**Background**

Skin clinics treat scars and fine lines by stamping very fine needles into the skin. They need a cordless microneedling pen, with a stand that holds it on the tray between passes. We are a small shop for turned and milled metal. We can index a part on the mill but cannot mill while it rotates. Moulded parts come from outside, so every mould must earn its cost.

**Goals**

- At least eight needles, no thicker than 0.3 mm and at least 1.8 mm apart, making at least 100 strokes a second against 2 N in all.
- Depth from 0 to at least 2 mm in steps of 0.3 mm or less, set by a gloved hand without tools.
- A 10 N press on the skin must not change the depth. If the control turns, its end stops must survive 0.5 N·m.
- At every depth the needles withdraw fully between strokes, so that the pen can glide.
- 30 minutes of running on a charge.

**Constraints**

- 2,000 a year, each with one needle unit. Pen, stand and unit should cost under €150 to make.
- Pen: at most 185 mm long, 30 mm across and 130 g.
- Stand: a foot of at most 125 x 60 mm. The resting tip is at least 15 mm above the tray. A hand may lean on either support with 25 N.
- Serum wets the tip. At least two barriers must part it from the drive.
- The needle unit is discarded after one treatment. Our contractor sterilises it at up to 60 °C.
- The surface held next to the skin must come off for steam at 134 °C.
- Charging uses the clinics' 5 V supply, with a 3.5 x 1.35 x 9.5 mm DC plug.

**Design reasoning**

### What one stroke must do

I set the deepest reach at 2.5 mm. The needles must then return inside the rim, so the stroke is 2.75 mm at every setting.

A 16 x 24 mm coreless motor rated at 7,000 rpm gives 7,000 / 60 = 117 strokes a second. Return springs press with up to 3.4 N and the skin with 2 N. On a 1.375 mm crank that is 5.4 x 1.375 = 7.4 mN·m before friction. At 3.5 V, through 1.45 ohm and at 4.2 mN·m/A, the motor starts with 10 mN·m.

### Choices that set the layout

| Question | Taken | Rejected, and why |
|---|---|---|
| What moves the needles | Motor and crank | Solenoid: skin resistance would shift the end of its stroke |
| Motor direction | Along the pen | Across: 32.8 mm from motor back to crank bearing, over the 30 mm limit |
| Turning the motion forward | Slotted follower and bellcrank | Barrel cam: its track needs milling while the part rotates, so we would buy it in, against the cost aim |
| Setting depth | Move the rim | Move the drive: 22 g of motor and its wires would slide too |
| Sealing the needle rod | Two silicone lips | Bellows: it must follow 5.25 mm of stroke plus depth, and pulls differently at each setting |
| Cell | 300 mAh, 30 mm long | Two in line: about 195 mm of pen, over 185 |
| Stand | Crossed sheet arches | Moulded stand: another mould to pay for |

### Turning the stroke through a right angle

The crank pin carries a 2 x 5 x 2.3 mm ball bearing in a groove of the follower. The follower shuttles sideways and rocks a bellcrank with two equal 4 mm arms, which pushes a slide forward. A cup on the slide pushes the needle rod.

Springs close this chain. At 7,700 rpm the 2.7 g of slide, cup, rod and hub need 0.0027 x 0.001375 x 806² = 2.4 N to turn back at the front. The two springs give at least 3.1 N there.

### Moving the rim, not the needles

A ring turns on the body. Two 2 mm guide pins in its groove stop it moving along the pen. Its two-start thread has a 3 mm lead and draws a sleeve along a 6 mm hexagon, and grip and needle cartridge move with the sleeve. One 30° click is 0.25 mm, so eleven positions cover 0 to 2.5 mm.

A 10 N press can turn the ring with at most 10 x 3 / 2π = 4.8 mN·m, even without friction. The sprung ball holds about 20 mN·m, an estimate.

A 1.5 mm pin in a curved slot makes the end stops. A twist of 0.5 N·m puts 0.5 / 0.0076 = 66 N on it. It overlaps the slot's end by 0.6 mm, half of that chamfer. The full part alone sees 66 / (1.5 x 0.3), about 150 MPa, under the aluminium's yield of about 240. The slot is only 0.7 mm deep because it passes in front of the guide-pin holes, where 0.8 mm of metal remains.

### Serum stays in the disposable part

The needle hub has a skirt that overlaps a fixed tube by 0.9 mm or more. Behind it the two lips stand 6.2 mm apart, with grease between them. The rod can travel 2.75 mm by the stroke, 2.5 mm by a change of depth and 0.35 mm when the cartridge is unscrewed and the spring draws it back: 5.6 mm in all. Lips only a stroke apart would fall 2.85 mm short, and wet rod would reach the rear one. That lip stands inside the rod spring, which so keeps its length and force. The cup is a third obstacle. Apart from its steel needles and spring, the cartridge is PC, ABS and silicone, which suit 60 °C sterilising. The aluminium grip unscrews for steam.

### Weight and power

The body, two housings, ring, grip and cup are aluminium, about 46 g together. In steel they would weigh about 130 g, the whole allowance. The cell sits under the circuit board in the rear case: 0.3 Ah x 3.7 V / 2 W = 33 minutes.

### A stand that a hand can lean on

The pen lies nose down at 12°. The low cradle holds the grip and stops the ring's front face; the high one holds the case. Both stand over the plate, so a downward push does not tip it.

A lone arch with a 12 mm foot would see 25 N x 101 mm, or 560 MPa, above the 355 MPa yield of S355. The arches therefore cross and are welded there. Just behind the crossing the lever is 61 mm on a 21 mm wide strip, about 190 MPa. Beside the slot only 9 mm remains at its rear end and 6.2 mm at its front end. Without help from the weld these would see about 450 and 720 MPa, both above yield.

### Pieces and processes

| Pieces | Material | Process, and what it asks |
|---|---|---|
| Plate, two arches | S355, 1.5 mm | Laser, roll, bend, TIG, powder coat; one thickness, slots with play |
| Body, motor housing, drive housing | Aluminium 6061-T6 | Turn, mill, anodise the housings; seats cut in one chucking, open slots |
| Grip, depth ring, cup | Aluminium 6061-T6 | Turn, mill grip and ring, anodise the ring; features a cutter can reach |
| Depth sleeve, eccentric | Brass C360 | Turn; sleeve broached right through, bearing seat ground |
| Slide | Stainless 420 | Turn, harden, grind |
| Bellcrank | Phosphor bronze | Mill, ream; round inside corners |
| Shell, cartridge base | PC | Mould; draft, even walls |
| Hub, rod, case, button | ABS | Mould; no parting line where the seal runs |
| Follower | Acetal | Mould; gate off the sliding faces |
| Rod seal, rear disc | Silicone | Press; no flash on the lips |
| Needles, springs | Stainless 304 | Cut and grind; coil |
| Window, foam tape, board | Acrylic, foam, FR4 | Cut; etch and solder |

Motor, cell, bearing, switch, socket, screws, pins, clip, ball and O-rings are bought to standard sizes.

### Assembly order

1. Pass the short arch through the long one, weld both to the plate and coat.
2. Glue the stop pin in the ring and run in the sleeve. Fit detent and ring to the body and press in the guide pins.
3. Build motor, eccentric, slide, bellcrank and follower as one unit on the bench. Slide it into the body and fix one screw.
4. With the dial at 0 and the sleeve pressed back, bond the cup against a gauge. This sets zero depth. Screw on the grip.
5. Fit the electronics, case, button, window and rear disc.
6. Assemble the cartridge in a clean room, sterilise it and screw it in.

### Against the brief

- **Needles:** met; nine, 0.25 mm thick, 2.03 mm apart.
- **Stroke rate under 2 N:** 117 a second by the motor's rating; to be tested. At 3.5 V and rated current it is (3.5 - 0.54 x 1.45) / 0.0042 = 647 rad/s, or 103 a second; below about 3.4 V it misses 100, so the controller must stop there. A full cell would run it faster, so the controller, not in the model yet, must also cap the speed at 7,700 rpm, for which the springs are worked out.
- **Depth range and steps:** met; 0 to 2.5 mm by 0.25 mm, without tools. Turning it in gloves is to be tested.
- **Depth under 10 N:** the setting holds by calculation; to be tested, as the detent is light. The press first takes up about 0.12 mm of play in thread and groove, which the zero allows for. That is still a change of depth: the play must be sprung out, or the buyer asked.
- **Stops at 0.5 N·m:** met by calculation; about 150 MPa, or 200 MPa if tolerances cut the overlap to 0.52 mm.
- **Withdrawal:** met nominally. At the deepest setting the tips are only 0.25 mm inside, and any error of the zero gauge or of a cartridge's length comes off that; these tolerances must be summed before release.
- **Running time:** 33 minutes calculated for a new cell, fully drained; to be tested. A tenth less charge leaves 30, and both ageing and the stop at 3.4 V take some, so a larger cell may be needed. A second treatment needs a recharge.
- **Pen size and mass:** met; 164.8 mm at its longest, 26.6 mm across, about 100 g from volumes and bought parts.
- **Stand size and tip height:** met; 110 x 52 mm, tip about 24 mm up.
- **25 N on either support:** to be tested at the welded crossing, where the slot weakens the long arch. The weld's share must be worked out first; if it is too small, that arch must be wider there.
- **Barriers:** met in number; tightness to be tested. Serum left in the pen could reach the next patient, so the lips stand 6.2 mm apart, more than the 5.6 mm that the rod can travel when depth is changed mid-treatment and the cartridge then unscrewed. The button has no membrane and the depth ring no seals, so the instructions must call for a throw-away sleeve over the pen (not yet modelled), a new one for each patient.
- **Sterilising at 60 °C:** plastics suit it; glued joints to be tested.
- **Steam:** met by the removable aluminium grip.
- **Charging plug:** fits the socket's 3.6 mm bore, 1.3 mm pin and 9.5 mm depth. The circuit to charge the cell from 5 V has still to be designed. The silicone disc over the socket pulls right off and can be mislaid.
- **Cost:** not costed; quotes must show whether each of the nine moulds earns its cost. The follower drive, the sheet stand and the standard bought parts serve it.

design.py (build123d, millimetres) builds the pieces and their assembly, and ends with product, the parts list, where each made piece names the folder of its shop programs. Its other words: bodies: what moves as one, the first standing still; joins: how the copies of a body hold; joints: a tree, each at 0 in the pose drawn; holds_by: the pair that keeps a setting, or hand, or load; lifts_off: kept on by its weight, or free to be pulled out; loose: taken away before the rest moves; stops: copies that meet at the end of a range; loops: pins that close a linkage; couples: gears, screws, belts and cables; followers: pushed along until they touch; springs: their two ends; cables: drawn only; order: each copy with the way it comes from, and how far; show: about six seconds of the product at work; comes_out: pulls right out; along: threaded on before the wire is fixed; yearly: how many are made in a year; spec: the ratings, loads, sizes and flows of such a product; turn: leaves its place by turning; lead: screwed in along its way; tolerances: datums, sizes and fits that matter, by piece. Part 1 of 2:

FILE: design.py
"""Cordless microneedling pen with a depth ring, lying on a stand of two crossed arches."""
from math import acos, asin, cos, degrees, radians, sin, sqrt, tan

from build123d import *

# The pen's pieces lie along x, from the rim backward, with the button toward +z. Angles round the pen start at the button.
# A corner is (x, y), or (x, diameter) in a turned section; a third number rounds it, or chamfers it if negative.
# A turned section runs along the outside and returns along the bore
EDGE, INSIDE_R, PLAY, FIT, PRESS = -0.2, 0.3, 0.1, 0.05, 0.02

# Stations along the pen
BASE_X, GRIP_X, RING_X, BODY_X, NECK_X, CASE_X, CASE_END, DISC_X = 20.8, 23.5, 55, 71.5, 112.5, 114.7, 155.3, 160.5
SLEEVE_X, NOSE_X, BARREL_X, MOUNT_X, MOTOR_X = 56.3, 53, 77, 89.6, 96

# Stroke and depth
STROKE, DEPTH, DEPTH_STEP, DEPTH_SET, CLICK = 2.75, 2.5, 0.25, 0.25, 30
THROW, LEAD, STARTS = STROKE / 2, DEPTH_STEP * 360 / CLICK, 2
DIAL = [-DEPTH_SET / DEPTH_STEP * CLICK, (DEPTH - DEPTH_SET) / DEPTH_STEP * CLICK]
CLICKS = round(DEPTH / DEPTH_STEP) + 1

# Cartridge
SHELL_OUT = [(0, 9.8, 0.3), (4, 10.4, 20), (BASE_X, 11)]
SHELL_BORE = [(0, 7.8, 0.3), (BASE_X, 8.8)]
VENT_X, VENT_D = 14, 1
NEEDLE_D, NEEDLE_OUT, NEEDLE_IN, NEEDLE_BEVEL, NEEDLE_HOLE, NEEDLE_RING = 0.25, 2.5, 2.5, 7, 0.3, 2.65
NEEDLES = [(0, 0)] + [(NEEDLE_RING * cos(radians(a)), NEEDLE_RING * sin(radians(a))) for a in range(0, 360, 45)]
HUB_X, HUB_HEAD, HUB_L, HUB_SOCKET = STROKE - DEPTH_SET + NEEDLE_OUT, 5, 11.5, 2
HUB_SECTION = [(0, 0), (0, 6.7), (2.5, 6.8, 0.2), (2.5, 7.3), (4.5, 7.4), (4.5, 7.15), (HUB_L, 7), (HUB_L, 5.1), (HUB_HEAD, 4.9, INSIDE_R), (HUB_HEAD, 0)]
HUB_SET = 0.3  # room in the socket: the hub is glued on at a length set in a jig
ROD_X, ROD_D, ROD_FLAT, ROD_FLAT_L, COLLAR_X, ROD_END = HUB_X + HUB_HEAD - HUB_SOCKET + HUB_SET, 2, 0.6, 10, 38.5, 42.5
ROD_LAND, COLLAR_D, COLLAR_T, TAIL_D = (21, 33.2), 4.6, 1.2, 2.6  # the seal runs on a parallel land that has no parting line
BAFFLE_X, BAFFLE_GUIDE, SPIGOT_L, SEAL_X, SEAL_D, SEAL_SLEEVE, SEAL_T, SEAL_ROOM = 10.6, 2.5, 3, 21.5, 4.8, 4, 1.4, 3.8
TIP_THREAD, TIP_THREAD_L, TIP_NECK_L, TIP_GROOVE, TIP_ROOT, PILOT_D = 8, 5, 9.3, 0.7, 7, 6.9  # a moulded Tr 8 x 1.5 behind a pilot
FLANGE_L, FLANGE_D, SEAL_SEAT, SPRING_SEAT = GRIP_X - BASE_X, 11.1, SEAL_X + SEAL_SLEEVE - BASE_X, SEAL_X + SEAL_SLEEVE + SEAL_T
KNURLS, KNURL_ANGLE, KNURL_DEEP = 30, 40, 0.2
BASE_FRONT = [(BAFFLE_X - BASE_X, 0), (BAFFLE_X - BASE_X, 4.3), (-0.5, 4.5, INSIDE_R), (-0.5, 6.3, INSIDE_R), (-SPIGOT_L, 6.4),
              (-SPIGOT_L, 8.45), (0, 8.6), (0, FLANGE_D - PLAY), (FLANGE_L, FLANGE_D), (FLANGE_L, 0)]
BASE_NECK = [(0, 0), (0, TIP_THREAD), (TIP_THREAD_L - 0.5, TIP_THREAD), (TIP_THREAD_L, PILOT_D), (TIP_NECK_L, PILOT_D, EDGE), (TIP_NECK_L, 0)]
BASE_BORE = [(BAFFLE_X - BASE_X, 0), (BAFFLE_X - BASE_X, ROD_D + 2 * PLAY), (SEAL_X - BASE_X - 0.3, ROD_D + 4 * PLAY), (SEAL_X - BASE_X - 0.3, SEAL_ROOM, INSIDE_R),
             (SEAL_SEAT, SEAL_ROOM + PLAY), (SEAL_SEAT, SEAL_D), (FLANGE_L + TIP_NECK_L, SEAL_D + 0.15), (FLANGE_L + TIP_NECK_L, 0)]
# Two lips scrape toward the needles, farther apart than the rod can travel in all, with silicone grease between them; free sizes.
# The rear lip stands inside the rod spring, clear of its coils
SEAL_RIM, SEAL_LIP, LIP_LAND, LIP_PITCH, SEAL_CHAMBER, SEAL_MOUTH, SEAL_L = SEAL_D + 0.4, ROD_D - 0.15, 0.25, 6.2, 2.3, 2.3, 7.5
SEAL_SECTION = [(0, SEAL_LIP), (0, 3.3), (SEAL_SLEEVE, 3.4), (SEAL_SLEEVE, SEAL_RIM), (SEAL_SLEEVE + SEAL_T, SEAL_RIM), (SEAL_SLEEVE + SEAL_T, 3.1),
                (SEAL_L, 3), (SEAL_L, SEAL_MOUTH),
                (LIP_PITCH + LIP_LAND, SEAL_LIP), (LIP_PITCH, SEAL_LIP), (LIP_PITCH - PLAY, SEAL_CHAMBER), (1.2, SEAL_CHAMBER), (LIP_LAND, SEAL_LIP)]

# Grip and depth sleeve
GRIP_L, GRIP_D = SLEEVE_X - GRIP_X, 15.4
GRIP_BORE, GRIP_ROOT, GRIP_RELIEF = 7.2, TIP_THREAD + 2 * PLAY, (5.5, 8)  # takes the cartridge's thread
GRIP_THREAD, FINE, RELIEF, SLEEVE_STUB, SOCKET_THREAD_X, SOCKET_X = 11, 0.75, 1.3, 5, GRIP_L - 6.3, GRIP_L - 7.8  # it unscrews for the autoclave
GRIP_SECTION = [(0, 11.2, 0.3), (2.5, 12.4, 4), (11.5, 10.8, 40), (28, GRIP_D, 12), (GRIP_L, GRIP_D, EDGE),
                (GRIP_L, GRIP_THREAD), (SOCKET_THREAD_X, GRIP_THREAD), (SOCKET_THREAD_X, GRIP_THREAD - FINE), (SOCKET_X, GRIP_THREAD - FINE),
                (SOCKET_X, GRIP_BORE), (0, GRIP_BORE, -0.6)]
FLUTES, FLUTE_BALL, GRIP_TURN = 8, 3, 10
FLUTE_FLOOR = [(6, 5.5), (15, 5.3), (25, 6.4)]  # x and radius
DEPTH_THREAD, SLEEVE_L, HEX = 14, 7, 6  # trapezoidal, lead 3, two starts, cut to a backlash of 0.06
PITCH, FLANK, THREAD_TIP, SLEEVE_ROOT, RING_CORE, RING_ROOT = LEAD / STARTS, 15, 0.5, 12.2, 12.5, 14.3
GRIP_PHASE = GRIP_TURN / 360 * PITCH - PITCH
SLEEVE_SECTION = [(-SLEEVE_STUB, GRIP_THREAD, -0.5), (-RELIEF, GRIP_THREAD), (-RELIEF, 10), (0, 10), (0, DEPTH_THREAD, -0.5),
                  (SLEEVE_L, DEPTH_THREAD, -0.5), (SLEEVE_L, HEX), (-SLEEVE_STUB, HEX)]

# Depth ring
RING_GAP = 0.15  # the running seam between ring and body
RING_L, RING_D, SCALE_D, RING_MOUTH, RING_THREAD_END, RING_FLOOR = BODY_X - RING_X - RING_GAP, 19.2, 18.8, 4, 9, 12
JOURNAL_D, JOURNAL_L, NOSE_D = 12, 5, 7
RING_SECTION = [(0, 16.8, 0.2), (2.2, 18.2), (2.8, RING_D, 0.3), (5.8, RING_D, 0.3), (6.4, 18.2, 0.3), (7, RING_D, 0.3),
                (9.6, RING_D, 0.8), (10.8, 17.4, 0.6), (12, SCALE_D, 1), (RING_L, SCALE_D, EDGE), (RING_L, JOURNAL_D - FIT),
                (RING_L + JOURNAL_L, JOURNAL_D - FIT, EDGE), (RING_L + JOURNAL_L, NOSE_D + 0.4), (RING_FLOOR, NOSE_D + 0.4),
                (RING_FLOOR, RING_ROOT + PLAY), (RING_THREAD_END, RING_ROOT + PLAY), (RING_THREAD_END, RING_CORE),
                (RING_MOUTH, RING_CORE), (RING_MOUTH, GRIP_D + 0.2), (0, GRIP_D + 0.2)]
SCALLOPS, SCALLOP_D, SCALLOP_DEEP, SCALLOP_L = 32, 3, 0.22, 10.3
TICKS, TICK_X, MARK_DEEP = [DIAL[0] + k * CLICK for k in range(CLICKS)], (14.2, 16), 0.3
GUIDE_X, GUIDE_ANGLES, GUIDE_D, GUIDE_L, GUIDE_TIP = 74, (100, 280), 2, 4, 4.9
TRACK_W, TRACK_D = GUIDE_D + 0.06, 9.4  # the guide pins stand in this groove and keep the ring on
STOP_D, STOP_L, STOP_SLOT, STOP_DEEP, STOP_ANGLE = 1.5, 4, 1.7, 0.7, DIAL[1] + CLICK  # a pin of the ring in a slot of the body
STOP_OUT = RING_GAP + STOP_DEEP - PLAY
STOP_HOLE = STOP_L - STOP_OUT + 0.3  # room under the pin: it is glued in against a height gauge
BALL_D, DETENT_R, DIMPLE_D, DIMPLE_DEEP, POCKET_D, POCKET_L = 1.5, 7.6, 1.1, 0.5, 1.6, 4.1
BALL_X = RING_X + RING_L + sqrt(BALL_D**2 - DIMPLE_D**2) / 2

# Body and motor housing
BODY_L, BODY_D, BARREL_D, MOUNT_D, REGISTER = NECK_X - BODY_X, 18.5, 16, 18, 1
JOINT_D, JOINT_X, BODY_SCREW_X, SCREW_L = 21, 102.5, 105.8, 4  # the drive unit slides in up to its neck, and one screw holds and clocks it
GLAND_X, GLAND_L, GLAND_D, ORING_BORE, ORING_CORD = (109, 115.5), 2.1, 18.7, 18, 1.5  # under the body and under the case
BODY_SECTION = [(0, BODY_D, EDGE), (10, BODY_D, 70), (33.5, 25, 120), (BODY_L, 26.4, EDGE), (BODY_L, JOINT_D, -0.5),
                (JOINT_X - BODY_X - 0.5, JOINT_D), (JOINT_X - BODY_X - 0.5, MOUNT_D + 0.3), (MOUNT_X - REGISTER - BODY_X - 0.3, MOUNT_D + 0.3),
                (MOUNT_X - REGISTER - BODY_X - 0.3, BARREL_D), (BARREL_X - BODY_X - 0.2, BARREL_D), (BARREL_X - BODY_X - 0.2, JOURNAL_D), (0, JOURNAL_D)]
INDEX_X = (3.5, 6)
MOTOR_D, MOTOR_L, MOTOR_BOSS, SHAFT_D, SHAFT_L, SHAFT_FLAT, MOTOR_SCREWS, TAG = 16, 24, 6, 2, 4.4, 0.8, 10, (5, 4.5)
MOTOR_HOLES = [(MOTOR_SCREWS / 2 * cos(radians(a)), MOTOR_SCREWS / 2 * sin(radians(a))) for a in (45, 225)]
TIE_HOLES, TIE_L, TIE_SUNK, TIE_TAPPED = [(-5.6, 0), (5.6, 0)], 12, 3.6, 4  # two screws tie the drive housing to the motor housing
NECK_D = 24
CHAMBER_D, WALL_T, HEAD_SLOT, KEY_HOLE, CASE_SCREW_X, PLUG_D, PLUG_L = 8, 2.2, 3.4, 2, 4.8, 21, 8
PLUG_CUT = (6.7, 0.4)  # cut away behind x and below z to clear the cell
SMALL_HOLE, SMALL_CORE, TIE_SEAT, SUNK_HOLE, SINK_D = 1.8, 1.25, 3.2, 2.2, 6  # for the M1.6 and M2 screws
BODY_SCREW_R, CASE_SCREW_R, SUNK_HEAD = MOTOR_D / 2 + 0.25 + SCREW_L, MOTOR_D / 2 + 0.45 + SCREW_L, 4.5
SINK_R = BODY_SCREW_R + (SINK_D - SUNK_HEAD) / 2
SEAT, FLANGE, SHOULDER = MOTOR_X - MOUNT_X, NECK_X - MOUNT_X, CASE_X - MOUNT_X
MOUNT_FRONT = [(-REGISTER, MOUNT_D, EDGE), (JOINT_X - MOUNT_X, MOUNT_D), (JOINT_X - MOUNT_X, JOINT_D - FIT, -0.4), (FLANGE, JOINT_D - FIT), (FLANGE, NECK_D)]
MOUNT_PLUG = [(SHOULDER + PLUG_L, PLUG_D - PLAY, EDGE), (SHOULDER, PLUG_D + PLAY), (SHOULDER, NECK_D)]
MOUNT_BORE = [(SHOULDER + PLUG_L, MOTOR_D + 0.2), (SEAT, MOTOR_D + 0.2), (SEAT, MOTOR_BOSS + FIT)]
MOUNT_CHAMBER = [(-REGISTER, BARREL_D), (0, BARREL_D), (0, CHAMBER_D), (SEAT - WALL_T, CHAMBER_D), (SEAT - WALL_T, MOTOR_BOSS + FIT)]

# Drive
ARM, KNUCKLE_D, BOSS_D, WAIST_R, CRANK_T, PIVOT_X, PIVOT_Z, PIVOT_D, PIVOT_L = 4, 2.6, 4.2, 1.5, 3.5, 80.4, 3.9, 2.5, 10
SWING, PIVOT_PLAY = degrees(asin(THROW / ARM)), 0.03
FOLLOWER_X, FOLLOWER_W, FOLLOWER_H, NOTCH_DEEP, GROOVE_DEEP = PIVOT_X + 3.1, 8, 12, 2.4, 2.6  # either end clears the body by the height of the gate's vestige
FOLLOWER_L = MOUNT_X - PLAY - FOLLOWER_X
FOLLOWER_PARTING, LEAD_IN = FOLLOWER_L - GROOVE_DEEP - 0.5, 0.4
FOLLOWER_Z, NOTCH_Z = THROW + PLAY, PIVOT_Z - 2 * PLAY  # the springs take up the play of groove and notch, always the same way
BEARING_BORE, BEARING_D, BEARING_W, BEARING_SPLIT, BEARING_SEAT = 2, 5, 2.3, 3.4, 2.005  # the seat is ground m5
CAM_X, CAM_D, CAM_T, CAM_HUB, CAM_L, CAM_FLAT, CAM_STEP, CAM_STEP_D = MOUNT_X + 0.2, 7.4, 2, 5.6, 5, 2.9, 0.3, 2.8
CAM_SCREW_X, CAM_SCREW_L, CAM_BORE, CAM_REAM = 3.5, 2, SHAFT_D + 0.01, 3.4
CAM_SECTION = [(0, 0), (0, CAM_D), (CAM_T, CAM_D), (CAM_T, CAM_HUB), (CAM_L, CAM_HUB, EDGE), (CAM_L, CAM_BORE), (CAM_L - CAM_REAM, CAM_BORE),
               (CAM_L - CAM_REAM, SHAFT_D - 0.2), (CAM_L - CAM_REAM - 0.5, SHAFT_D - 0.2), (CAM_L - CAM_REAM - 1, 0)]
CUP_D, CUP_RIM, CUP_DISH, CUP_FLOOR, CUP_NECK, CUP_END, SLIDE_BORE = 5.8, 1.5, 4, 2.7, 4.6, 7.5, 3
CUP_SET = 0.8  # room in the socket: the cup is bonded on at the length that sets the depth's zero
CUP_SECTION = [(0, 0), (0, CUP_DISH), (-CUP_RIM, CUP_DISH), (-CUP_RIM, CUP_D, EDGE), (1, CUP_D), (2, CUP_NECK), (CUP_END, CUP_NECK, EDGE),
               (CUP_END, SLIDE_BORE), (CUP_FLOOR, SLIDE_BORE), (CUP_FLOOR, 0)]
SLIDE_X, SLIDE_END = ROD_END + CUP_FLOOR + CUP_SET, PIVOT_X + THROW - KNUCKLE_D / 2
HARD_COAT = 0.025
SLIDE_L, SLIDE_D = SLIDE_END - SLIDE_X, SLIDE_BORE - FIT - HARD_COAT
CLIP_X, CLIP_T, CLIP_GROOVE, CLIP_D, SPRING_X, SPRING_BORE = 77.7, 0.5, 1.9, 4.5, 67, 5
SLIDE_SECTION = [(0, 0), (0, SLIDE_D, -0.3), (CLIP_X - SLIDE_X - FIT, SLIDE_D), (CLIP_X - SLIDE_X - FIT, CLIP_GROOVE),
                 (CLIP_X - SLIDE_X + CLIP_T, CLIP_GROOVE), (CLIP_X - SLIDE_X + CLIP_T, SLIDE_D), (SLIDE_L, SLIDE_D, -0.6), (SLIDE_L, 0)]
HOUSING_L, NOSE_L, HEX_L, CRANK_FLOOR, CRANK_TOP, SPOT_D = MOUNT_X - NOSE_X, BARREL_X - NOSE_X, 13.5, 78, 10, 3
HOUSING_SECTION = [(0, NOSE_D, -0.4), (NOSE_L, NOSE_D), (NOSE_L, BARREL_D - FIT, -0.4), (HOUSING_L, BARREL_D - FIT, EDGE),
                   (HOUSING_L, SPRING_BORE), (SPRING_X - NOSE_X, SPRING_BORE), (SPRING_X - NOSE_X, SLIDE_BORE), (0, SLIDE_BORE)]

# Springs: wire, outside diameter, active coils, free length, fitted length
ROD_SPRING = (0.3, 4.3, 11, 21, COLLAR_X - SPRING_SEAT)
SLIDE_SPRING = (0.4, 4.3, 9, 12.5, CLIP_X - SPRING_X)
DETENT_SPRING = (0.25, 1.5, 6, 3.8, BODY_X + POCKET_L - BALL_X - BALL_D / 2)

# Power case
CASE_L, CASE_D, CASE_TOP, CASE_SHOULDER, CASE_TAPER, END_WALL = CASE_END - CASE_X, 26.6, 11.8, 5, (1, 0.97, 0.91), 2
RIBS, RIB_SPAN, RIB_DEEP, END_SLANT = 7, 63, 0.8, (7.1, 30)
END_BLEND = 2.5
ROOM_D, ROOF, MOUTH_LEAD, RAIL_Y = (PLUG_D + 2 * PLAY, 20.4), (9.3, 8), 0.6, 7.8
RAIL = [(0, 0.52), (-2.5, 0.55), (-4.5, 1.2), (-4.5, 1.7), (0, 1.8)]  # from the end wall and the board's middle: a funnel that closes on the board
ROOF_X, END_PLAY, BUTTON_PLAY = PLUG_L + 0.3, 0.2, 0.2
CHANNEL_X, CHANNEL_W, CHANNEL_Z, CHANNEL_SLOPE, WINDOW_T = 9.5, 8, 10.5, 1.6, 1
CHANNEL = Location((CHANNEL_X, 0, CHANNEL_Z), (0, CHANNEL_SLOPE, 0))
BUTTON_X, BUTTON_D, BUTTON_FLANGE, BUTTON_TOP, PUSH = 13.8, 5, 6.4, 12.2, 0.25
BUTTON_FLAT = 2.7  # a flat on the flange keeps the gate's vestige clear of the case
LAMP_X, LAMP_SLOT = 23.5, (9, 3)
BOARD_X, BOARD_Z, BOARD_W, BOARD_T, BOARD_SLOT = MOTOR_X + MOTOR_L + 0.3, 1.8, (20, 19.3), 1, 1.2
BOARD_L, LEAD_X, CELL_LEADS, WIRE_HOLE = CASE_END - END_WALL - END_PLAY - BOARD_X, 1.3, (2.2, 0, -2.2), 0.7
CELL_X, CELL_L, CELL_W, CELL_T, CELL_R, FOAM_T = 123, 30, 14.5, 8.3, 1.5, 0.8  # an 801430 pouch at its largest
GUARD, CELL_Z = (2, 10, 4), BOARD_Z - FOAM_T - CELL_T / 2  # its protection board
SWITCH_W, SWITCH_H, PLUNGER_D, PLUNGER_H = 4.5, 3, 2.2, 2
JACK_L, JACK_W, JACK_DEEP, JACK_BORE, JACK_PIN, JACK_TAB = 7, 5, 9.5, 3.6, 1.3, (2.4, 2, 0.3)  # takes a 3.5 x 1.35 x 9.5 DC plug
PORT_D, PORT_L, PORT_BORE = 7.4, 2.5, JACK_W + 0.2
BOARD_TOP, JACK_NOSE = BOARD_Z + BOARD_T, END_PLAY + END_WALL + PORT_L
JACK_Z, BUTTON_Z = BOARD_Z + JACK_W / 2, BOARD_TOP + SWITCH_H + PLUNGER_H
BOARD_HALF = [(0, BOARD_W[0] / 2), (BOARD_L, BOARD_W[1] / 2), (BOARD_L, JACK_W / 2 + PLAY), (BOARD_L - JACK_L - 0.3, JACK_W / 2 + PLAY, 0.5)]  # the socket lies in a notch
BUTTON_STOP = CHANNEL_Z - (BUTTON_X - CHANNEL_X + BUTTON_FLANGE / 2) * tan(radians(CHANNEL_SLOPE)) - BUTTON_Z - BUTTON_PLAY
DISC_D, DISC_T, TAB_W, TAB_T, TAB_Z, RECESS, RECESS_Z = 20.8, 4, 12.5, 3, -5.8, (2.4, 12.5, 7.5), 1.8
TONGUE, SQUEEZE, PEG_IN = (1, 9, 2), 0.3, 3.5
SCREW_SEAT = Rot(180, 0, 0) * Pos(CASE_SCREW_X, 0, CASE_SCREW_R)

# Stand; an arch is drawn from the top of its crown, with its foot toward -x
TIP, TILT, ROLL = (-30, 0, 28.7), 12, 30
SHEET, BEND_R, SLOT_PLAY = 1.5, 2, 0.3
PLATE = [(0, 10.6, 9), (28, 10, 100), (80, 19.5, 150), (113, 31, 10), (107, 0, 30)]
LONG_CROWN, LONG_R, LONG_FLAT, LONG_BEND, LONG_FOOT = (98, 33), 153, 6.5, 90, 6
SHORT_CROWN, SHORT_R, SHORT_BEND, SHORT_FOOT, SHORT_HALF = (30.5, 23.3), 133, 90 - TILT, 3.8, 6
PEN = Location(TIP, (0, -TILT, 0)) * Rot(ROLL, 0, 0)
RING_AT = (PEN * Pos(RING_X, 0, 0)).position
SHORT_TAB = (RING_AT.Z - SHORT_CROWN[1]) / cos(radians(TILT))
SHORT_FLAT = SHORT_CROWN[0] - RING_AT.X - SHORT_TAB * sin(radians(TILT)) - BEND_R * tan(radians(SHORT_BEND / 2))
LOW_SEAT = SHORT_TAB - BEND_R * tan(radians(SHORT_BEND / 2))

HIGH_SEAT = TIP[2] + (LONG_CROWN[0] + LONG_FLAT + BEND_R - TIP[0]) * tan(radians(TILT)) - LONG_CROWN[1] - BEND_R
HIGH_SEAT_R, HIGH_NOTCH = 13.1, (4, 4.8)
LONG_PLAN = [(-100, LONG_FOOT), (-74, LONG_FOOT, 50), (-34, 14.5, 110), (6, 12, 3.5), (6, 7.5), (20, 7.5)]

SHORT_PLAN = [(-80, SHORT_FOOT), (-40, SHORT_FOOT, 200), (-10, SHORT_HALF, 100), (20, SHORT_HALF)]
LONG_FORK = [(0, 7.5), (12, 7.5, 1)]
SHORT_FORK = [(0, SHORT_HALF), (3, SHORT_HALF, 6), (8.5, 9, 4), (11.7, 9, 0.8)]
CROSS_SLOT = (-60.1, -53.1, 2 * SHORT_HALF + SLOT_PLAY)  # the short arch passes through the long one
LONG_ARCH, SHORT_ARCH = Pos(LONG_CROWN[0], 0, LONG_CROWN[1]), Location((SHORT_CROWN[0], 0, SHORT_CROWN[1]), (0, 0, 180))

LOW, FRONT = (Align.CENTER, Align.CENTER, Align.MIN), (Align.MIN, Align.CENTER, Align.CENTER)
ALONG = Rot(0, 90, 0)


def outline(corners, plane=Plane.XY):
    with BuildSketch(plane) as shape:
        Polygon(*[corner[:2] for corner in corners], align=None)
        for x, y, *size in corners:
            if size:
                (fillet if size[0] > 0 else chamfer)(shape.vertices().sort_by_distance((x, y, 0))[0], abs(size[0]))
    return shape.sketch


def section(corners):
    return outline([(x, d / 2, *size) for x, d, *size in corners])


def mirrored(half):
    return [(x, -y, *size) for x, y, *size in half] + [corner for corner in half[::-1] if corner[1]]


def across(x):
    return Plane.YZ.offset(x)


def round_pen(angle, radius, x=0):
    """A place beside the pen's axis, with z pointing outward."""
    return Rot(angle, 0, 0) * Pos(x, 0, radius)


def turned(corners):
    with BuildPart() as part:
        revolve(section(corners), Axis.X)
    return part.part


def tube(outer, inner, length, start=0):
    return turned([(start, inner), (start, outer), (start + length, outer), (start + length, inner)])


def flatted(play):
    with BuildSketch() as shape:
        Circle(ROD_D / 2 + play)
        split(bisect_by=Plane.XZ.offset(-ROD_FLAT - play))
    return shape.sketch


def vent():
    return round_pen(180, 3.5, VENT_X) * Rot(0, -90, 0) * turned([(0, 0), (0, VENT_D), (3, VENT_D + PLAY), (3, 4), (20, 4), (20, 0)])


def make_shell():
    with BuildPart() as part:
        revolve(section(SHELL_OUT + SHELL_BORE[::-1]), Axis.X)
        add(vent(), mode=Mode.SUBTRACT)
    return part.part


def make_cartridge_base():
    with BuildPart() as part:
        with Locations((FLANGE_L, 0, 0)):
            add(turned(BASE_NECK))
        for groove in thread_grooves(TIP_THREAD, TIP_ROOT, FLANGE_L - PITCH / 2 - PLAY, 5, PITCH, TIP_GROOVE):
            add(groove, mode=Mode.SUBTRACT)
        revolve(section(BASE_FRONT), Axis.X)
        revolve(section(BASE_BORE), Axis.X, mode=Mode.SUBTRACT)
        with BuildSketch(across(BAFFLE_X - BASE_X)):
            Circle(ROD_D / 2 + 3 * PLAY)
            add(flatted(FIT), mode=Mode.SUBTRACT)
        extrude(amount=BAFFLE_GUIDE)
        with Locations(*[round_pen(k * 360 / KNURLS, FLANGE_D / 2 - KNURL_DEEP, FLANGE_L / 2) * Rot(0, 0, -KNURL_ANGLE) for k in range(KNURLS)]):
            add(mark(-FLANGE_L, FLANGE_L, 100), mode=Mode.SUBTRACT)
    return part.part


def make_hub():
    with BuildPart() as part:
        revolve(section(HUB_SECTION), Axis.X)
        with BuildSketch(across(HUB_HEAD)):
            add(flatted(-FIT))
        extrude(amount=-HUB_SOCKET, mode=Mode.SUBTRACT)
        for y, z in NEEDLES:
            with Locations(Pos(0, y, z) * ALONG):
                Cylinder(NEEDLE_HOLE / 2, NEEDLE_IN, align=LOW, mode=Mode.SUBTRACT)
    return part.part


def make_needle():
    with BuildPart() as part:
        with BuildSketch(across(-NEEDLE_OUT)):
            Circle(NEEDLE_D / 2)
        extrude(amount=NEEDLE_OUT + NEEDLE_IN)
        for angle in range(0, 360, 90):
            split(bisect_by=Plane(round_pen(angle, 0, -NEEDLE_OUT) * Rot(0, -NEEDLE_BEVEL, 0)), keep=Keep.BOTTOM)
    return part.part


def make_rod():
    collar, end = COLLAR_X - ROD_X, ROD_END - ROD_X
    with BuildPart() as part:
        revolve(section([(0, 0), (0, ROD_D - 0.25, -0.3), *[(x - ROD_X, ROD_D) for x in ROD_LAND], (collar, ROD_D + 0.2, INSIDE_R), (collar, COLLAR_D),
                         (collar + COLLAR_T, COLLAR_D), (collar + COLLAR_T, TAIL_D, INSIDE_R), (end, TAIL_D - PLAY, 0.5), (end, 0)]), Axis.X)
        flat = outline([(0, ROD_FLAT - PLAY), (ROD_FLAT_L, ROD_FLAT), (ROD_FLAT_L + 5, ROD_D), (0, ROD_D)], Plane.XZ)  # it runs out in a ramp, to pass the lips
        extrude(flat, ROD_D, both=True, mode=Mode.SUBTRACT)
    return part.part


def make_seal():
    return turned(SEAL_SECTION)


def flute_path():
    return Edge.make_three_point_arc(*[Vector(x, 0, r + FLUTE_BALL / 2) for x, r in FLUTE_FLOOR])


def make_grip():
    path = flute_path()
    with BuildPart() as flute:
        with BuildSketch(Plane(path @ 0, (0, 1, 0), path % 0)):
            Circle(FLUTE_BALL / 2)
        sweep(path=path)
        with Locations(*[Plane(path @ end, (0, 1, 0), path % end * (2 * end - 1)) for end in (0, 1)]):
            Sphere(FLUTE_BALL / 2, 0, 90, align=LOW)
    with BuildPart() as part:
        revolve(section(GRIP_SECTION), Axis.X)
        add(tube(GRIP_ROOT + PLAY, 0, GRIP_RELIEF[1] - GRIP_RELIEF[0], GRIP_RELIEF[0]), mode=Mode.SUBTRACT)
        for groove in thread_grooves(GRIP_BORE, GRIP_ROOT, GRIP_PHASE, 5, PITCH, TIP_GROOVE):
            add(groove, mode=Mode.SUBTRACT)
        with Locations(*[Rot((k + 0.5) * 360 / FLUTES, 0, 0) for k in range(FLUTES)]):
            add(flute.part, mode=Mode.SUBTRACT)
    return part.part


def thread_grooves(crest, root, first, count, lead=LEAD, tip=THREAD_TIP):
    """Turns of a trapezoidal groove about x, one pitch apart."""
    deep = (root - crest) / 2 * 1.2
    wide = tip / 2 + abs(deep) * tan(radians(FLANK))
    with BuildPart() as turn:
        sweep(outline(mirrored([(root / 2, tip / 2), (root / 2 - deep, wide)]), Plane.XZ), Helix(lead, lead, root / 2), is_frenet=True)
    return [Pos(first + k * PITCH, 0, 0) * ALONG * turn.part for k in range(count)]


def make_sleeve():
    with BuildPart() as part:
        revolve(section(SLEEVE_SECTION), Axis.X)
        for groove in thread_grooves(DEPTH_THREAD, SLEEVE_ROOT, -LEAD - PITCH, 9):
            add(groove, mode=Mode.SUBTRACT)
        with BuildSketch(Plane.YZ):
            RegularPolygon((HEX + PLAY) / 2, 6, major_radius=False)
        extrude(amount=SLEEVE_L, both=True, mode=Mode.SUBTRACT)
    return part.part


def mark(start, end, angle=60):
    """An engraved line along x: a vee with its root on z = 0."""
    with BuildPart() as part:
        extrude(outline([(0, 0), (tan(radians(angle / 2)), 1), (-tan(radians(angle / 2)), 1)], across(start)), end - start, dir=(1, 0, 0))
    return part.part


def make_ring():
    with BuildPart() as part:
        revolve(section(RING_SECTION), Axis.X)
        for groove in thread_grooves(RING_CORE, RING_ROOT, SLEEVE_X - RING_X - PITCH / 2, 6):
            add(groove, mode=Mode.SUBTRACT)
        with BuildSketch(Plane.YZ):  # gripping blocks
            with PolarLocations((RING_D + SCALLOP_D) / 2 - SCALLOP_DEEP, SCALLOPS):
                Circle(SCALLOP_D / 2)
        extrude(amount=SCALLOP_L, mode=Mode.SUBTRACT)
        with Locations(*[round_pen(a, SCALE_D / 2 - MARK_DEEP) * Rot(90 * round(a / 90) - a, 0, 0) for a in TICKS]):  # cut from four sides
            add(mark(*TICK_X), mode=Mode.SUBTRACT)
        with BuildSketch(across(RING_L)):  # detent dimples
            with PolarLocations(DETENT_R, CLICKS, 90 + DIAL[0], CLICKS * CLICK):
                Circle(DIMPLE_D / 2)
        extrude(amount=-DIMPLE_DEEP, mode=Mode.SUBTRACT)
        with BuildSketch(across(RING_L)), PolarLocations(DETENT_R, 1, 90 + STOP_ANGLE):
            Circle((STOP_D + FIT) / 2)
        extrude(amount=-STOP_HOLE, mode=Mode.SUBTRACT)
        add(tube(JOURNAL_D, TRACK_D, TRACK_W, GUIDE_X - RING_X - TRACK_W / 2), mode=Mode.SUBTRACT)
    return part.part


def stop_slot():
    with BuildSketch() as shape:
        SlotArc(Edge.make_circle(DETENT_R, start_angle=0, end_angle=DIAL[1] - DIAL[0]), STOP_SLOT, 90 + STOP_ANGLE - DIAL[1])
    return shape.sketch


def make_body():
    with BuildPart() as part:
        revolve(section(BODY_SECTION), Axis.X)
        with Locations(*[round_pen(a, 0, GUIDE_X - BODY_X) for a in GUIDE_ANGLES]):
            Cylinder((GUIDE_D - PRESS) / 2, BODY_D, align=LOW, mode=Mode.SUBTRACT)
        with Locations(round_pen(180, SINK_R, BODY_SCREW_X - BODY_X)):
            CounterSinkHole(SUNK_HOLE / 2, SINK_D / 2, SCREW_L, 90)
        with Locations(Pos(0, 0, DETENT_R) * ALONG):
            Cylinder(POCKET_D / 2, POCKET_L, align=LOW, mode=Mode.SUBTRACT)
        with BuildSketch(Plane.YZ):
            add(stop_slot())
        extrude(amount=STOP_DEEP, mode=Mode.SUBTRACT)
        with Locations((0, 0, BODY_D / 2 - MARK_DEEP)):
            add(mark(*INDEX_X), mode=Mode.SUBTRACT)
    return part.part


def head_slot():
    with BuildSketch() as shape:
        SlotCenterPoint((0, 0), MOTOR_HOLES[0], HEAD_SLOT)
    return shape.sketch


def make_motor_housing():
    with BuildPart() as part:
        revolve(section(MOUNT_FRONT + MOUNT_PLUG[::-1] + MOUNT_BORE + MOUNT_CHAMBER[::-1]), Axis.X)
        add([tube(NECK_D, GLAND_D, GLAND_L, x - MOUNT_X) for x in GLAND_X], mode=Mode.SUBTRACT)
        with BuildSketch(Plane.YZ):
            add(head_slot())
        extrude(amount=SEAT - WALL_T, mode=Mode.SUBTRACT)
        for places, d, deep in (MOTOR_HOLES, SMALL_HOLE, SEAT), (TIE_HOLES, 1.6, TIE_TAPPED), (TIE_HOLES, SMALL_CORE, SEAT):
            with BuildSketch(Plane.YZ), Locations(*places):
                Circle(d / 2)
            extrude(amount=deep, mode=Mode.SUBTRACT)
        with Locations(*[round_pen(180, 0, x) for x in (BODY_SCREW_X - MOUNT_X, SHOULDER + CASE_SCREW_X)]):
            Cylinder(1, PLUG_D, align=LOW, mode=Mode.SUBTRACT)
        with Locations(round_pen(180, 0, CAM_X + CAM_SCREW_X - MOUNT_X)):  # way in for the key of the eccentric's screw
            Cylinder(KEY_HOLE / 2, MOUNT_D, align=LOW, mode=Mode.SUBTRACT)
        with Locations((SHOULDER + PLUG_CUT[0], 0, PLUG_CUT[1] - PLUG_D / 2)):
            Box(PLUG_L, NECK_D, PLUG_D, align=FRONT, mode=Mode.SUBTRACT)
        with Locations((BOARD_X - MOUNT_X, 0, BOARD_Z + BOARD_T / 2)):
            Box(PLUG_L, NECK_D, BOARD_SLOT, align=FRONT, mode=Mode.SUBTRACT)
    return part.part


def make_drive_housing():
    with BuildPart() as part:
        revolve(section(HOUSING_SECTION), Axis.X)
        with BuildSketch(Plane.YZ):
            Circle(NOSE_D)
            RegularPolygon(HEX / 2, 6, major_radius=False, mode=Mode.SUBTRACT)
        extrude(amount=HEX_L, mode=Mode.SUBTRACT)
        with Locations((FOLLOWER_X - PLAY - NOSE_X, 0, 0)):
            Box(HOUSING_L, FOLLOWER_W + 2 * PLAY, 2 * BARREL_D, align=FRONT, mode=Mode.SUBTRACT)
        with BuildSketch(across(CRANK_FLOOR - NOSE_X)):
            with Locations((0, CRANK_TOP / 2)):
                SlotOverall(CRANK_TOP, CRANK_T + 2 * PLAY, rotation=90)
        extrude(amount=HOUSING_L, mode=Mode.SUBTRACT)
        with Locations(Location((PIVOT_X - NOSE_X, -BARREL_D / 2, PIVOT_Z), (90, 0, 0))):
            CounterBoreHole((PIVOT_D - PRESS) / 2, SPOT_D / 2, (BARREL_D - PIVOT_L) / 2 + 0.2)
        with Locations(*[Location((NOSE_L, y, z), (0, -90, 0)) for y, z in TIE_HOLES]):
            CounterBoreHole(SMALL_HOLE / 2, TIE_SEAT / 2, TIE_SUNK, HOUSING_L - NOSE_L)
    return part.part


def make_eccentric():
    with BuildPart() as part:
        revolve(section(CAM_SECTION), Axis.X)
        with Locations(round_pen(180, 0, CAM_SCREW_X)):
            Cylinder(0.8, CAM_HUB, align=LOW, mode=Mode.SUBTRACT)
        split(bisect_by=Plane.XY.offset(CAM_FLAT), keep=Keep.BOTTOM)  # the full side offsets part of the crank pin and its bearing
        for d, length in (CAM_STEP_D, CAM_STEP), (BEARING_SEAT, CAM_STEP + BEARING_W):
            with BuildSketch(Plane.YZ), Locations((0, THROW)):
                Circle(d / 2)
            extrude(amount=-length)
    return part.part

def make_follower():
    with BuildPart() as part:
        with BuildSketch(across(FOLLOWER_PARTING)) as middle:
            RectangleRounded(FOLLOWER_W, FOLLOWER_H, 3)
        extrude(amount=-FOLLOWER_PARTING, taper=0.5)
        extrude(middle.sketch, FOLLOWER_L - FOLLOWER_PARTING, taper=0.5)
        half = BEARING_D / 2 + PLAY  # groove for the bearing
        groove = outline(mirrored([(FOLLOWER_L - GROOVE_DEEP, half, INSIDE_R), (FOLLOWER_L - LEAD_IN, half), (FOLLOWER_L, half + LEAD_IN)]), Plane.XZ)
        extrude(groove, FOLLOWER_W, both=True, mode=Mode.SUBTRACT)
        with BuildSketch(Plane.YZ), GridLocations(0, NOTCH_Z, 1, 3):  # either outer notch takes the bellcrank
            RectangleRounded(CRANK_T + 2 * PLAY, KNUCKLE_D + 2 * PLAY, INSIDE_R)
        extrude(amount=NOTCH_DEEP, mode=Mode.SUBTRACT)
        with BuildSketch(across(FOLLOWER_L)), GridLocations(0, (FOLLOWER_H + BEARING_D) / 2, 1, 2):  # coring
            SlotOverall(4, 1.4)
        extrude(amount=-GROOVE_DEEP, mode=Mode.SUBTRACT)
    return part.part

def bellcrank_outline():
    with BuildSketch() as shape:
        Circle(BOSS_D / 2 + WAIST_R)
        with Locations((ARM, 0), (0, -ARM)):
            Circle(KNUCKLE_D / 2 + WAIST_R)
        offset(amount=-WAIST_R)
    return shape.sketch


def make_bellcrank():
    with BuildPart() as part:
        extrude(bellcrank_outline(), CRANK_T / 2, both=True)
        Hole((PIVOT_D + PIVOT_PLAY) / 2)
    return part.part


def make_slide():
    return turned(SLIDE_SECTION)


def make_cup():
    return turned(CUP_SECTION)


def make_spring(wire, outer, coils, free, fitted):
    with BuildPart() as part:
        Cylinder(outer / 2, fitted, align=LOW)
        Hole(outer / 2 - wire)
    return part.part


def case_top_openings():
    """The channel for the window, the button's hole and the lamps' slot."""
    with BuildPart() as part:
        with BuildSketch(CHANNEL):
            SlotOverall(CASE_L, CHANNEL_W, align=(Align.MIN, Align.CENTER))
        extrude(amount=CASE_D)
        with BuildSketch(Plane.XY.offset(ROOF[1])):
            with Locations((BUTTON_X, 0)):
                Circle(BUTTON_FLANGE / 2 + PLAY)
            with Locations((LAMP_X, 0)):
                SlotOverall(*LAMP_SLOT)
        extrude(amount=CASE_D)
    return part.part


def case_screw_hole():
    return SCREW_SEAT * Rot(0, 90, 0) * turned([(-CASE_D, 0), (-CASE_D, 4.6), (-FIT, 4.6), (1.15, 2.2), (4, 2.2), (4, 0)])


def make_case():
    inside = CASE_L - END_WALL
    with BuildSketch() as mouth:
        Circle(CASE_D / 2)
        split(bisect_by=Plane.XZ.offset(-CASE_TOP))
        fillet(mouth.vertices().group_by(Axis.Y)[-1], CASE_SHOULDER)
        for side in 0, 180:
            with PolarLocations(CASE_D / 2, RIBS, side - RIB_SPAN / 2, RIB_SPAN, endpoint=True):
                RegularPolygon(RIB_DEEP, 4, mode=Mode.SUBTRACT)
    with BuildPart() as room:
        revolve(section([(0, 0), (0, ROOM_D[0] + MOUTH_LEAD), (MOUTH_LEAD, ROOM_D[0]), (inside, ROOM_D[1], 0.5), (inside, 0)]), Axis.X)
        roof = outline([(ROOF_X, ROOF[0]), (inside, ROOF[1]), (inside, CASE_D), (ROOF_X, CASE_D)], Plane.XZ)
        extrude(roof, CASE_D, both=True, mode=Mode.SUBTRACT)
        with BuildSketch(*[Plane.XZ.offset(side * (RAIL_Y + END_WALL)) for side in (-1, 1)]), Locations((inside, BOARD_Z + BOARD_T / 2)):  # rails for the board
            add([outline(RAIL), mirror(outline(RAIL), Plane.XZ, mode=Mode.PRIVATE)])
        extrude(amount=END_WALL, both=True, mode=Mode.SUBTRACT)
    with BuildPart() as part:
        loft([across(k * CASE_L / 2) * mouth.face().scale(f) for k, f in enumerate(CASE_TAPER)])
        split(bisect_by=Plane(Location((CASE_L, 0, END_SLANT[0]), (0, 90 - END_SLANT[1], 0))), keep=Keep.BOTTOM)
        fillet(part.edges().filter_by_position(Axis.X, CASE_L - END_WALL - 1, CASE_L).filter_by_position(Axis.Z, END_SLANT[0] + PLAY, CASE_D), END_BLEND)
        add(room.part, mode=Mode.SUBTRACT)
        with Locations((CASE_L, 0, JACK_Z)):
            add(turned([(-1, 0), (-1, PORT_D), (PORT_L, PORT_D - PLAY, 0.8), (PORT_L, 0)]))
            Cylinder(PORT_BORE / 2, 2 * (PORT_L + END_WALL), rotation=(0, 90, 0), mode=Mode.SUBTRACT)
        with BuildSketch(across(CASE_L)), Locations((0, TAB_Z)):
            RectangleRounded(*TONGUE[1:], 0.5)
        extrude(amount=-TONGUE[0], mode=Mode.SUBTRACT)
        add([case_top_openings(), case_screw_hole()], mode=Mode.SUBTRACT)
    return part.part


def window_outline():
    half = CHANNEL_W / 2 - 1.5 * PLAY
    with BuildSketch() as shape:
        add(outline(mirrored([(PLAY, half, half - PLAY), (CASE_L - CHANNEL_X - END_WALL, half, 0.5)])))
        with Locations((BUTTON_X - CHANNEL_X, 0)):
            Circle(BUTTON_D / 2 + 1.5 * PLAY, mode=Mode.SUBTRACT)
    return shape.sketch


def make_window():
    with BuildPart() as part:
        extrude(window_outline(), WINDOW_T, dir=(0, 0, 1))
    return part.part


def make_button():
    top, stop = BUTTON_TOP - BUTTON_Z, BUTTON_STOP
    with BuildPart() as part:
        revolve(section([(0, 0), (0, 2.6), (stop - 1, 2.8), (stop - 1, BUTTON_FLANGE), (stop, BUTTON_FLANGE), (stop, BUTTON_D), (top, BUTTON_D - FIT, 0.4), (top, 0)]), Axis.X)
        split(bisect_by=Plane.XZ.offset(-BUTTON_FLAT))
    return part.part


def make_disc():
    """The soft cover of the charging port: its tongue plugs into the case, and its hollow peg into the socket."""
    gap, socket = DISC_X - CASE_END, CASE_END + PORT_L - DISC_X
    with BuildPart() as part:
        revolve(section([(0, 0), (0, DISC_D), (DISC_T, DISC_D - 0.6, 1), (DISC_T, 0)]), Axis.X)
        with BuildSketch(Plane.YZ), Locations((0, TAB_Z)):
            RectangleRounded(TAB_W, TAB_T, 0.6)
        extrude(amount=-gap, taper=1)
        fillet(part.edges().filter_by_position(Axis.X, -FIT, FIT).filter_by(lambda edge: edge.length < DISC_D), INSIDE_R)
        with BuildSketch(across(-gap)), Locations((0, TAB_Z)):
            RectangleRounded(TONGUE[1], TONGUE[2] + SQUEEZE, 0.5)
        extrude(amount=PLAY - TONGUE[0])
        chamfer(part.faces().sort_by(Axis.X)[0].edges(), 0.3)
        with BuildSketch(Plane.YZ), Locations((0, RECESS_Z)):
            RectangleRounded(*RECESS[1:], 0.5)
        extrude(amount=RECESS[0], taper=1, mode=Mode.SUBTRACT)
        with Locations((socket, 0, JACK_Z)):
            add(turned([(0, 0), (0, JACK_PIN + 0.2), (-PEG_IN, JACK_PIN + 0.3), (-PEG_IN, JACK_BORE + SQUEEZE, -0.4),
                        (RECESS[0] - socket, JACK_BORE + SQUEEZE), (RECESS[0] - socket, 0)]))
    return part.part


def make_board():
    with BuildPart() as part:
        extrude(outline(mirrored(BOARD_HALF)), BOARD_T, dir=(0, 0, 1))
        with Locations(*[(LEAD_X, y) for y in (TAG[0], *CELL_LEADS, -TAG[0])]):
            Hole(WIRE_HOLE / 2)
    return part.part


def foam_outline():
    return outline(mirrored([(0, CELL_W / 2 - CELL_R, 1), (CELL_L + PLAY, CELL_W / 2 - CELL_R, 1)]))


def make_foam():
    with BuildPart() as part:
        extrude(foam_outline(), FOAM_T, dir=(0, 0, 1))
    return part.part


def foot_angle(crown, radius):
    """The slope of an arch where its upper face reaches the plate."""
    return degrees(acos(1 - (crown[1] - SHEET) / radius))


def fork_outline(half, seat, seat_radius, notch=None):
    with BuildSketch() as shape:
        add(outline(mirrored(half)))
        with Locations((seat, 0)):
            Circle(seat_radius, mode=Mode.SUBTRACT)
        if notch:
            with Locations((notch[0], 0)):
                SlotOverall(seat, 2 * notch[1], align=(Align.MIN, Align.CENTER), mode=Mode.SUBTRACT)
    return shape.sketch


def arch(crown, radius, flat, bend, plan, fork):
    with BuildPart() as part:
        with BuildSketch(Plane.XZ):
            with BuildLine():
                feet = [CenterArc((0, -radius), radius - t, 90, foot_angle(crown, radius)) @ 1 for t in (0, SHEET)]
                ends = [CenterArc((flat, BEND_R), BEND_R + t, -90, bend) @ 1 for t in (0, SHEET)]
                for pair in feet, ends, [(0, 0), (flat, 0)], [(0, -SHEET), (flat, -SHEET)]:
                    Line(*pair)
            make_face()
        extrude(amount=crown[1], both=True)
        extrude(outline(mirrored(plan)), 2 * crown[1], both=True, mode=Mode.INTERSECT)
        with BuildSketch(Location((ends[0].X, 0, ends[0].Y), (0, -bend, 0))):
            add(fork)
        extrude(amount=SHEET, dir=(sin(radians(bend)), 0, -cos(radians(bend))))
    return part.part


def high_fork():
    return fork_outline(LONG_FORK, HIGH_SEAT, HIGH_SEAT_R, HIGH_NOTCH)


def low_fork():
    return fork_outline(SHORT_FORK, LOW_SEAT, GRIP_D / 2 + PLAY)


def make_long_arch():
    start, end, width = CROSS_SLOT
    with BuildPart() as part:
        add(arch(LONG_CROWN, LONG_R, LONG_FLAT, LONG_BEND, LONG_PLAN, high_fork()))
        with Locations(Pos(0, 0, -LONG_R) * Rot(0, degrees((start + end) / 2 / LONG_R), 0) * Pos(0, 0, LONG_R)):
            Box(end - start, width, 4 * SHEET, mode=Mode.SUBTRACT)
    return part.part


def make_short_arch():
    return arch(SHORT_CROWN, SHORT_R, SHORT_FLAT, SHORT_BEND, SHORT_PLAN, low_fork())


def plate_outline():
    with BuildSketch() as shape:
        add(outline(mirrored(PLATE)))
        for crown, radius, half, side in (LONG_CROWN, LONG_R, LONG_FOOT, -1), (SHORT_CROWN, SHORT_R, SHORT_FOOT, 1):  # slots for the feet
            slope = sin(radians(foot_angle(crown, radius)))
            with Locations((crown[0] + side * (radius * slope - SHEET / slope / 2), 0)):
                Rectangle(SHEET / slope + SLOT_PLAY, 2 * half + SLOT_PLAY, mode=Mode.SUBTRACT)
    return shape.sketch


def make_plate():
    with BuildPart() as part:
        extrude(plate_outline(), SHEET, dir=(0, 0, 1))
    return part.part


# Bought parts
def make_motor():
    with BuildPart() as part:
        revolve(section([(-1, SHAFT_D + FIT), (-1, MOTOR_BOSS), (0, MOTOR_BOSS), (0, MOTOR_D, EDGE), (MOTOR_L, MOTOR_D, EDGE),
                         (MOTOR_L, 0), (MOTOR_L - 2, 0), (MOTOR_L - 2, SHAFT_D + FIT)]), Axis.X)
        with Locations(Plane.YZ), Locations(*MOTOR_HOLES):
            Cylinder(0.8, 3, align=LOW, mode=Mode.SUBTRACT)
        with Locations(*[(MOTOR_L, side * TAG[0], TAG[1]) for side in (-1, 1)]):
            Box(1, 1.2, 0.3, align=FRONT)
    return part.part


def make_shaft():
    with BuildPart() as part:
        add(tube(SHAFT_D, 0, SHAFT_L + MOTOR_L - 2, -SHAFT_L))
        with Locations((-SHAFT_L, 0, -SHAFT_FLAT - SHAFT_D / 2)):
            Box(SHAFT_L - 1.2, SHAFT_D, SHAFT_D, align=FRONT, mode=Mode.SUBTRACT)
    return part.part


def make_screw(d, length, head=0, head_h=0, sunk=False):
    top = [(-head_h, 0), (-head_h, head), (0, head), (0, d)] if head_h else [(0, 0), (0, head), ((head - d) / 2, d)] if sunk else [(0, 0), (0, d)]
    with BuildPart() as part:
        add(ALONG * turned(top + [(length, d, -d / 8), (length, 0)]))
        with BuildSketch(Plane.XY.offset(head_h)):
            RegularPolygon((1.5 if head_h else 1.3 if sunk else 0.45 * d) / 2, 6, major_radius=False)
        extrude(amount=-0.9, mode=Mode.SUBTRACT)
    return part.part


def make_clip():
    with BuildPart() as part:
        Cylinder(CLIP_D / 2, CLIP_T, align=LOW)
        Hole(CLIP_GROOVE / 2)
        Box(CLIP_D, 1.55, 2 * CLIP_T, align=FRONT, mode=Mode.SUBTRACT)
    return part.part


def make_cell():
    with BuildPart() as part:
        with BuildSketch(Plane.YZ):
            RectangleRounded(CELL_W, CELL_T, CELL_R)
        extrude(amount=CELL_L)
        Box(*GUARD, align=(Align.MAX, Align.CENTER, Align.CENTER))
    return part.part


def make_switch():
    with BuildPart() as part:
        Box(SWITCH_W, SWITCH_W, SWITCH_H, align=LOW)
        with Locations((0, 0, SWITCH_H)):
            Hole(PLUNGER_D / 2 + FIT, 1 + PUSH)
    return part.part


def make_jack():
    with BuildPart() as part:
        with Locations((-JACK_L, 0, 0)):
            Box(JACK_L, JACK_W, JACK_W, align=FRONT)
        with Locations((-JACK_L / 2, 0, BOARD_TOP - JACK_Z)), GridLocations(0, JACK_W + JACK_TAB[1], 1, 2):
            Box(*JACK_TAB, align=LOW)
        add(tube(JACK_W - PLAY, 0, JACK_NOSE))
        add(tube(JACK_BORE, 0, JACK_DEEP, JACK_NOSE - JACK_DEEP), mode=Mode.SUBTRACT)
        add(tube(JACK_PIN, 0, JACK_DEEP - 1, JACK_NOSE - JACK_DEEP))
    return part.part


def at(x, y=0, z=0):
    return PEN * Pos(x, y, z)


def point(x, y=0, z=0):
    return list(at(x, y, z).position)


def way(x, y, z):
    return list(at(x, y, z).position - PEN.position)


if __name__ == "__main__":
    needle, sunk_screw = make_needle(), make_screw(2, SCREW_L, SUNK_HEAD, sunk=True)
    motor_screw, housing_screw = make_screw(1.6, SCREW_L, 3, 1.6), make_screw(1.6, TIE_L, 3, 1.6)
    assembly = Compound(children=[
        Location() * make_plate(),  # Stand plate-1
        LONG_ARCH * make_long_arch(),  # Long arch-1
        SHORT_ARCH * make_short_arch(),  # Short arch-1
        at(0) * make_shell(),  # Cartridge shell-1
        at(BASE_X) * make_cartridge_base(),  # Cartridge base-1
        at(HUB_X) * make_hub(),  # Needle hub-1
        *[at(HUB_X, y, z) * needle for y, z in NEEDLES],  # Needle
        at(ROD_X) * make_rod(),  # Needle rod-1
        at(SEAL_X) * make_seal(),  # Rod seal-1
        at(SPRING_SEAT) * ALONG * make_spring(*ROD_SPRING),  # Rod spring-1
        at(GRIP_X) * Rot(GRIP_TURN, 0, 0) * make_grip(),  # Grip-1
        at(SLEEVE_X) * make_sleeve(),  # Depth sleeve-1
        at(RING_X) * make_ring(),  # Depth ring-1
        PEN * round_pen(STOP_ANGLE, DETENT_R, RING_X + RING_L + STOP_OUT - STOP_L) * ALONG * Cylinder(STOP_D / 2, STOP_L, align=LOW),  # Stop pin-1
        *[at(GUIDE_X) * round_pen(a, GUIDE_TIP) * Cylinder(GUIDE_D / 2, GUIDE_L, align=LOW) for a in GUIDE_ANGLES],  # Guide pin
        at(BALL_X, 0, DETENT_R) * Sphere(BALL_D / 2),  # Detent ball-1
        at(BALL_X + BALL_D / 2, 0, DETENT_R) * ALONG * make_spring(*DETENT_SPRING),  # Detent spring-1
        at(BODY_X) * make_body(),  # Body-1
        at(NOSE_X) * make_drive_housing(),  # Drive housing-1
        at(SLIDE_X) * make_slide(),  # Slide-1
        at(ROD_END) * make_cup(),  # Piston cup-1
        at(CLIP_X) * ALONG * make_clip(),  # Slide clip-1
        at(SPRING_X) * ALONG * make_spring(*SLIDE_SPRING),  # Slide spring-1
        at(PIVOT_X, 0, PIVOT_Z) * Rot(0, -SWING, 0) * Rot(90, 0, 0) * make_bellcrank(),  # Bellcrank-1
        at(PIVOT_X, PIVOT_L / 2, PIVOT_Z) * Rot(90, 0, 0) * Cylinder(PIVOT_D / 2, PIVOT_L, align=LOW),  # Pivot pin-1
        at(FOLLOWER_X, 0, FOLLOWER_Z) * make_follower(),  # Follower-1

        at(CAM_X) * make_eccentric(),  # Eccentric-1
        at(CAM_X) * round_pen(180, SHAFT_FLAT + CAM_SCREW_L, CAM_SCREW_X) * make_screw(1.6, CAM_SCREW_L),  # Eccentric screw-1
        at(CAM_X - CAM_STEP, 0, THROW) * tube(BEARING_SPLIT, BEARING_BORE, -BEARING_W),  # Bearing inner ring-1
        at(CAM_X - CAM_STEP, 0, THROW) * tube(BEARING_D, BEARING_SPLIT + FIT, -BEARING_W),  # Bearing outer ring-1
        at(MOUNT_X) * make_motor_housing(),  # Motor housing-1
        *[at(BARREL_X + TIE_SUNK, y, z) * Rot(0, -90, 0) * housing_screw for y, z in TIE_HOLES],  # Housing screw
        PEN * round_pen(180, BODY_SCREW_R, BODY_SCREW_X) * sunk_screw,  # Body screw-1

        *[at(x + GLAND_L / 2) * ALONG * Torus((ORING_BORE + ORING_CORD) / 2, ORING_CORD / 2) for x in GLAND_X],  # O-ring
        at(MOTOR_X) * make_motor(),  # Motor-1
        at(MOTOR_X) * make_shaft(),  # Motor shaft-1
        *[at(MOTOR_X - WALL_T, y, z) * Rot(0, -90, 0) * motor_screw for y, z in MOTOR_HOLES],  # Motor screw
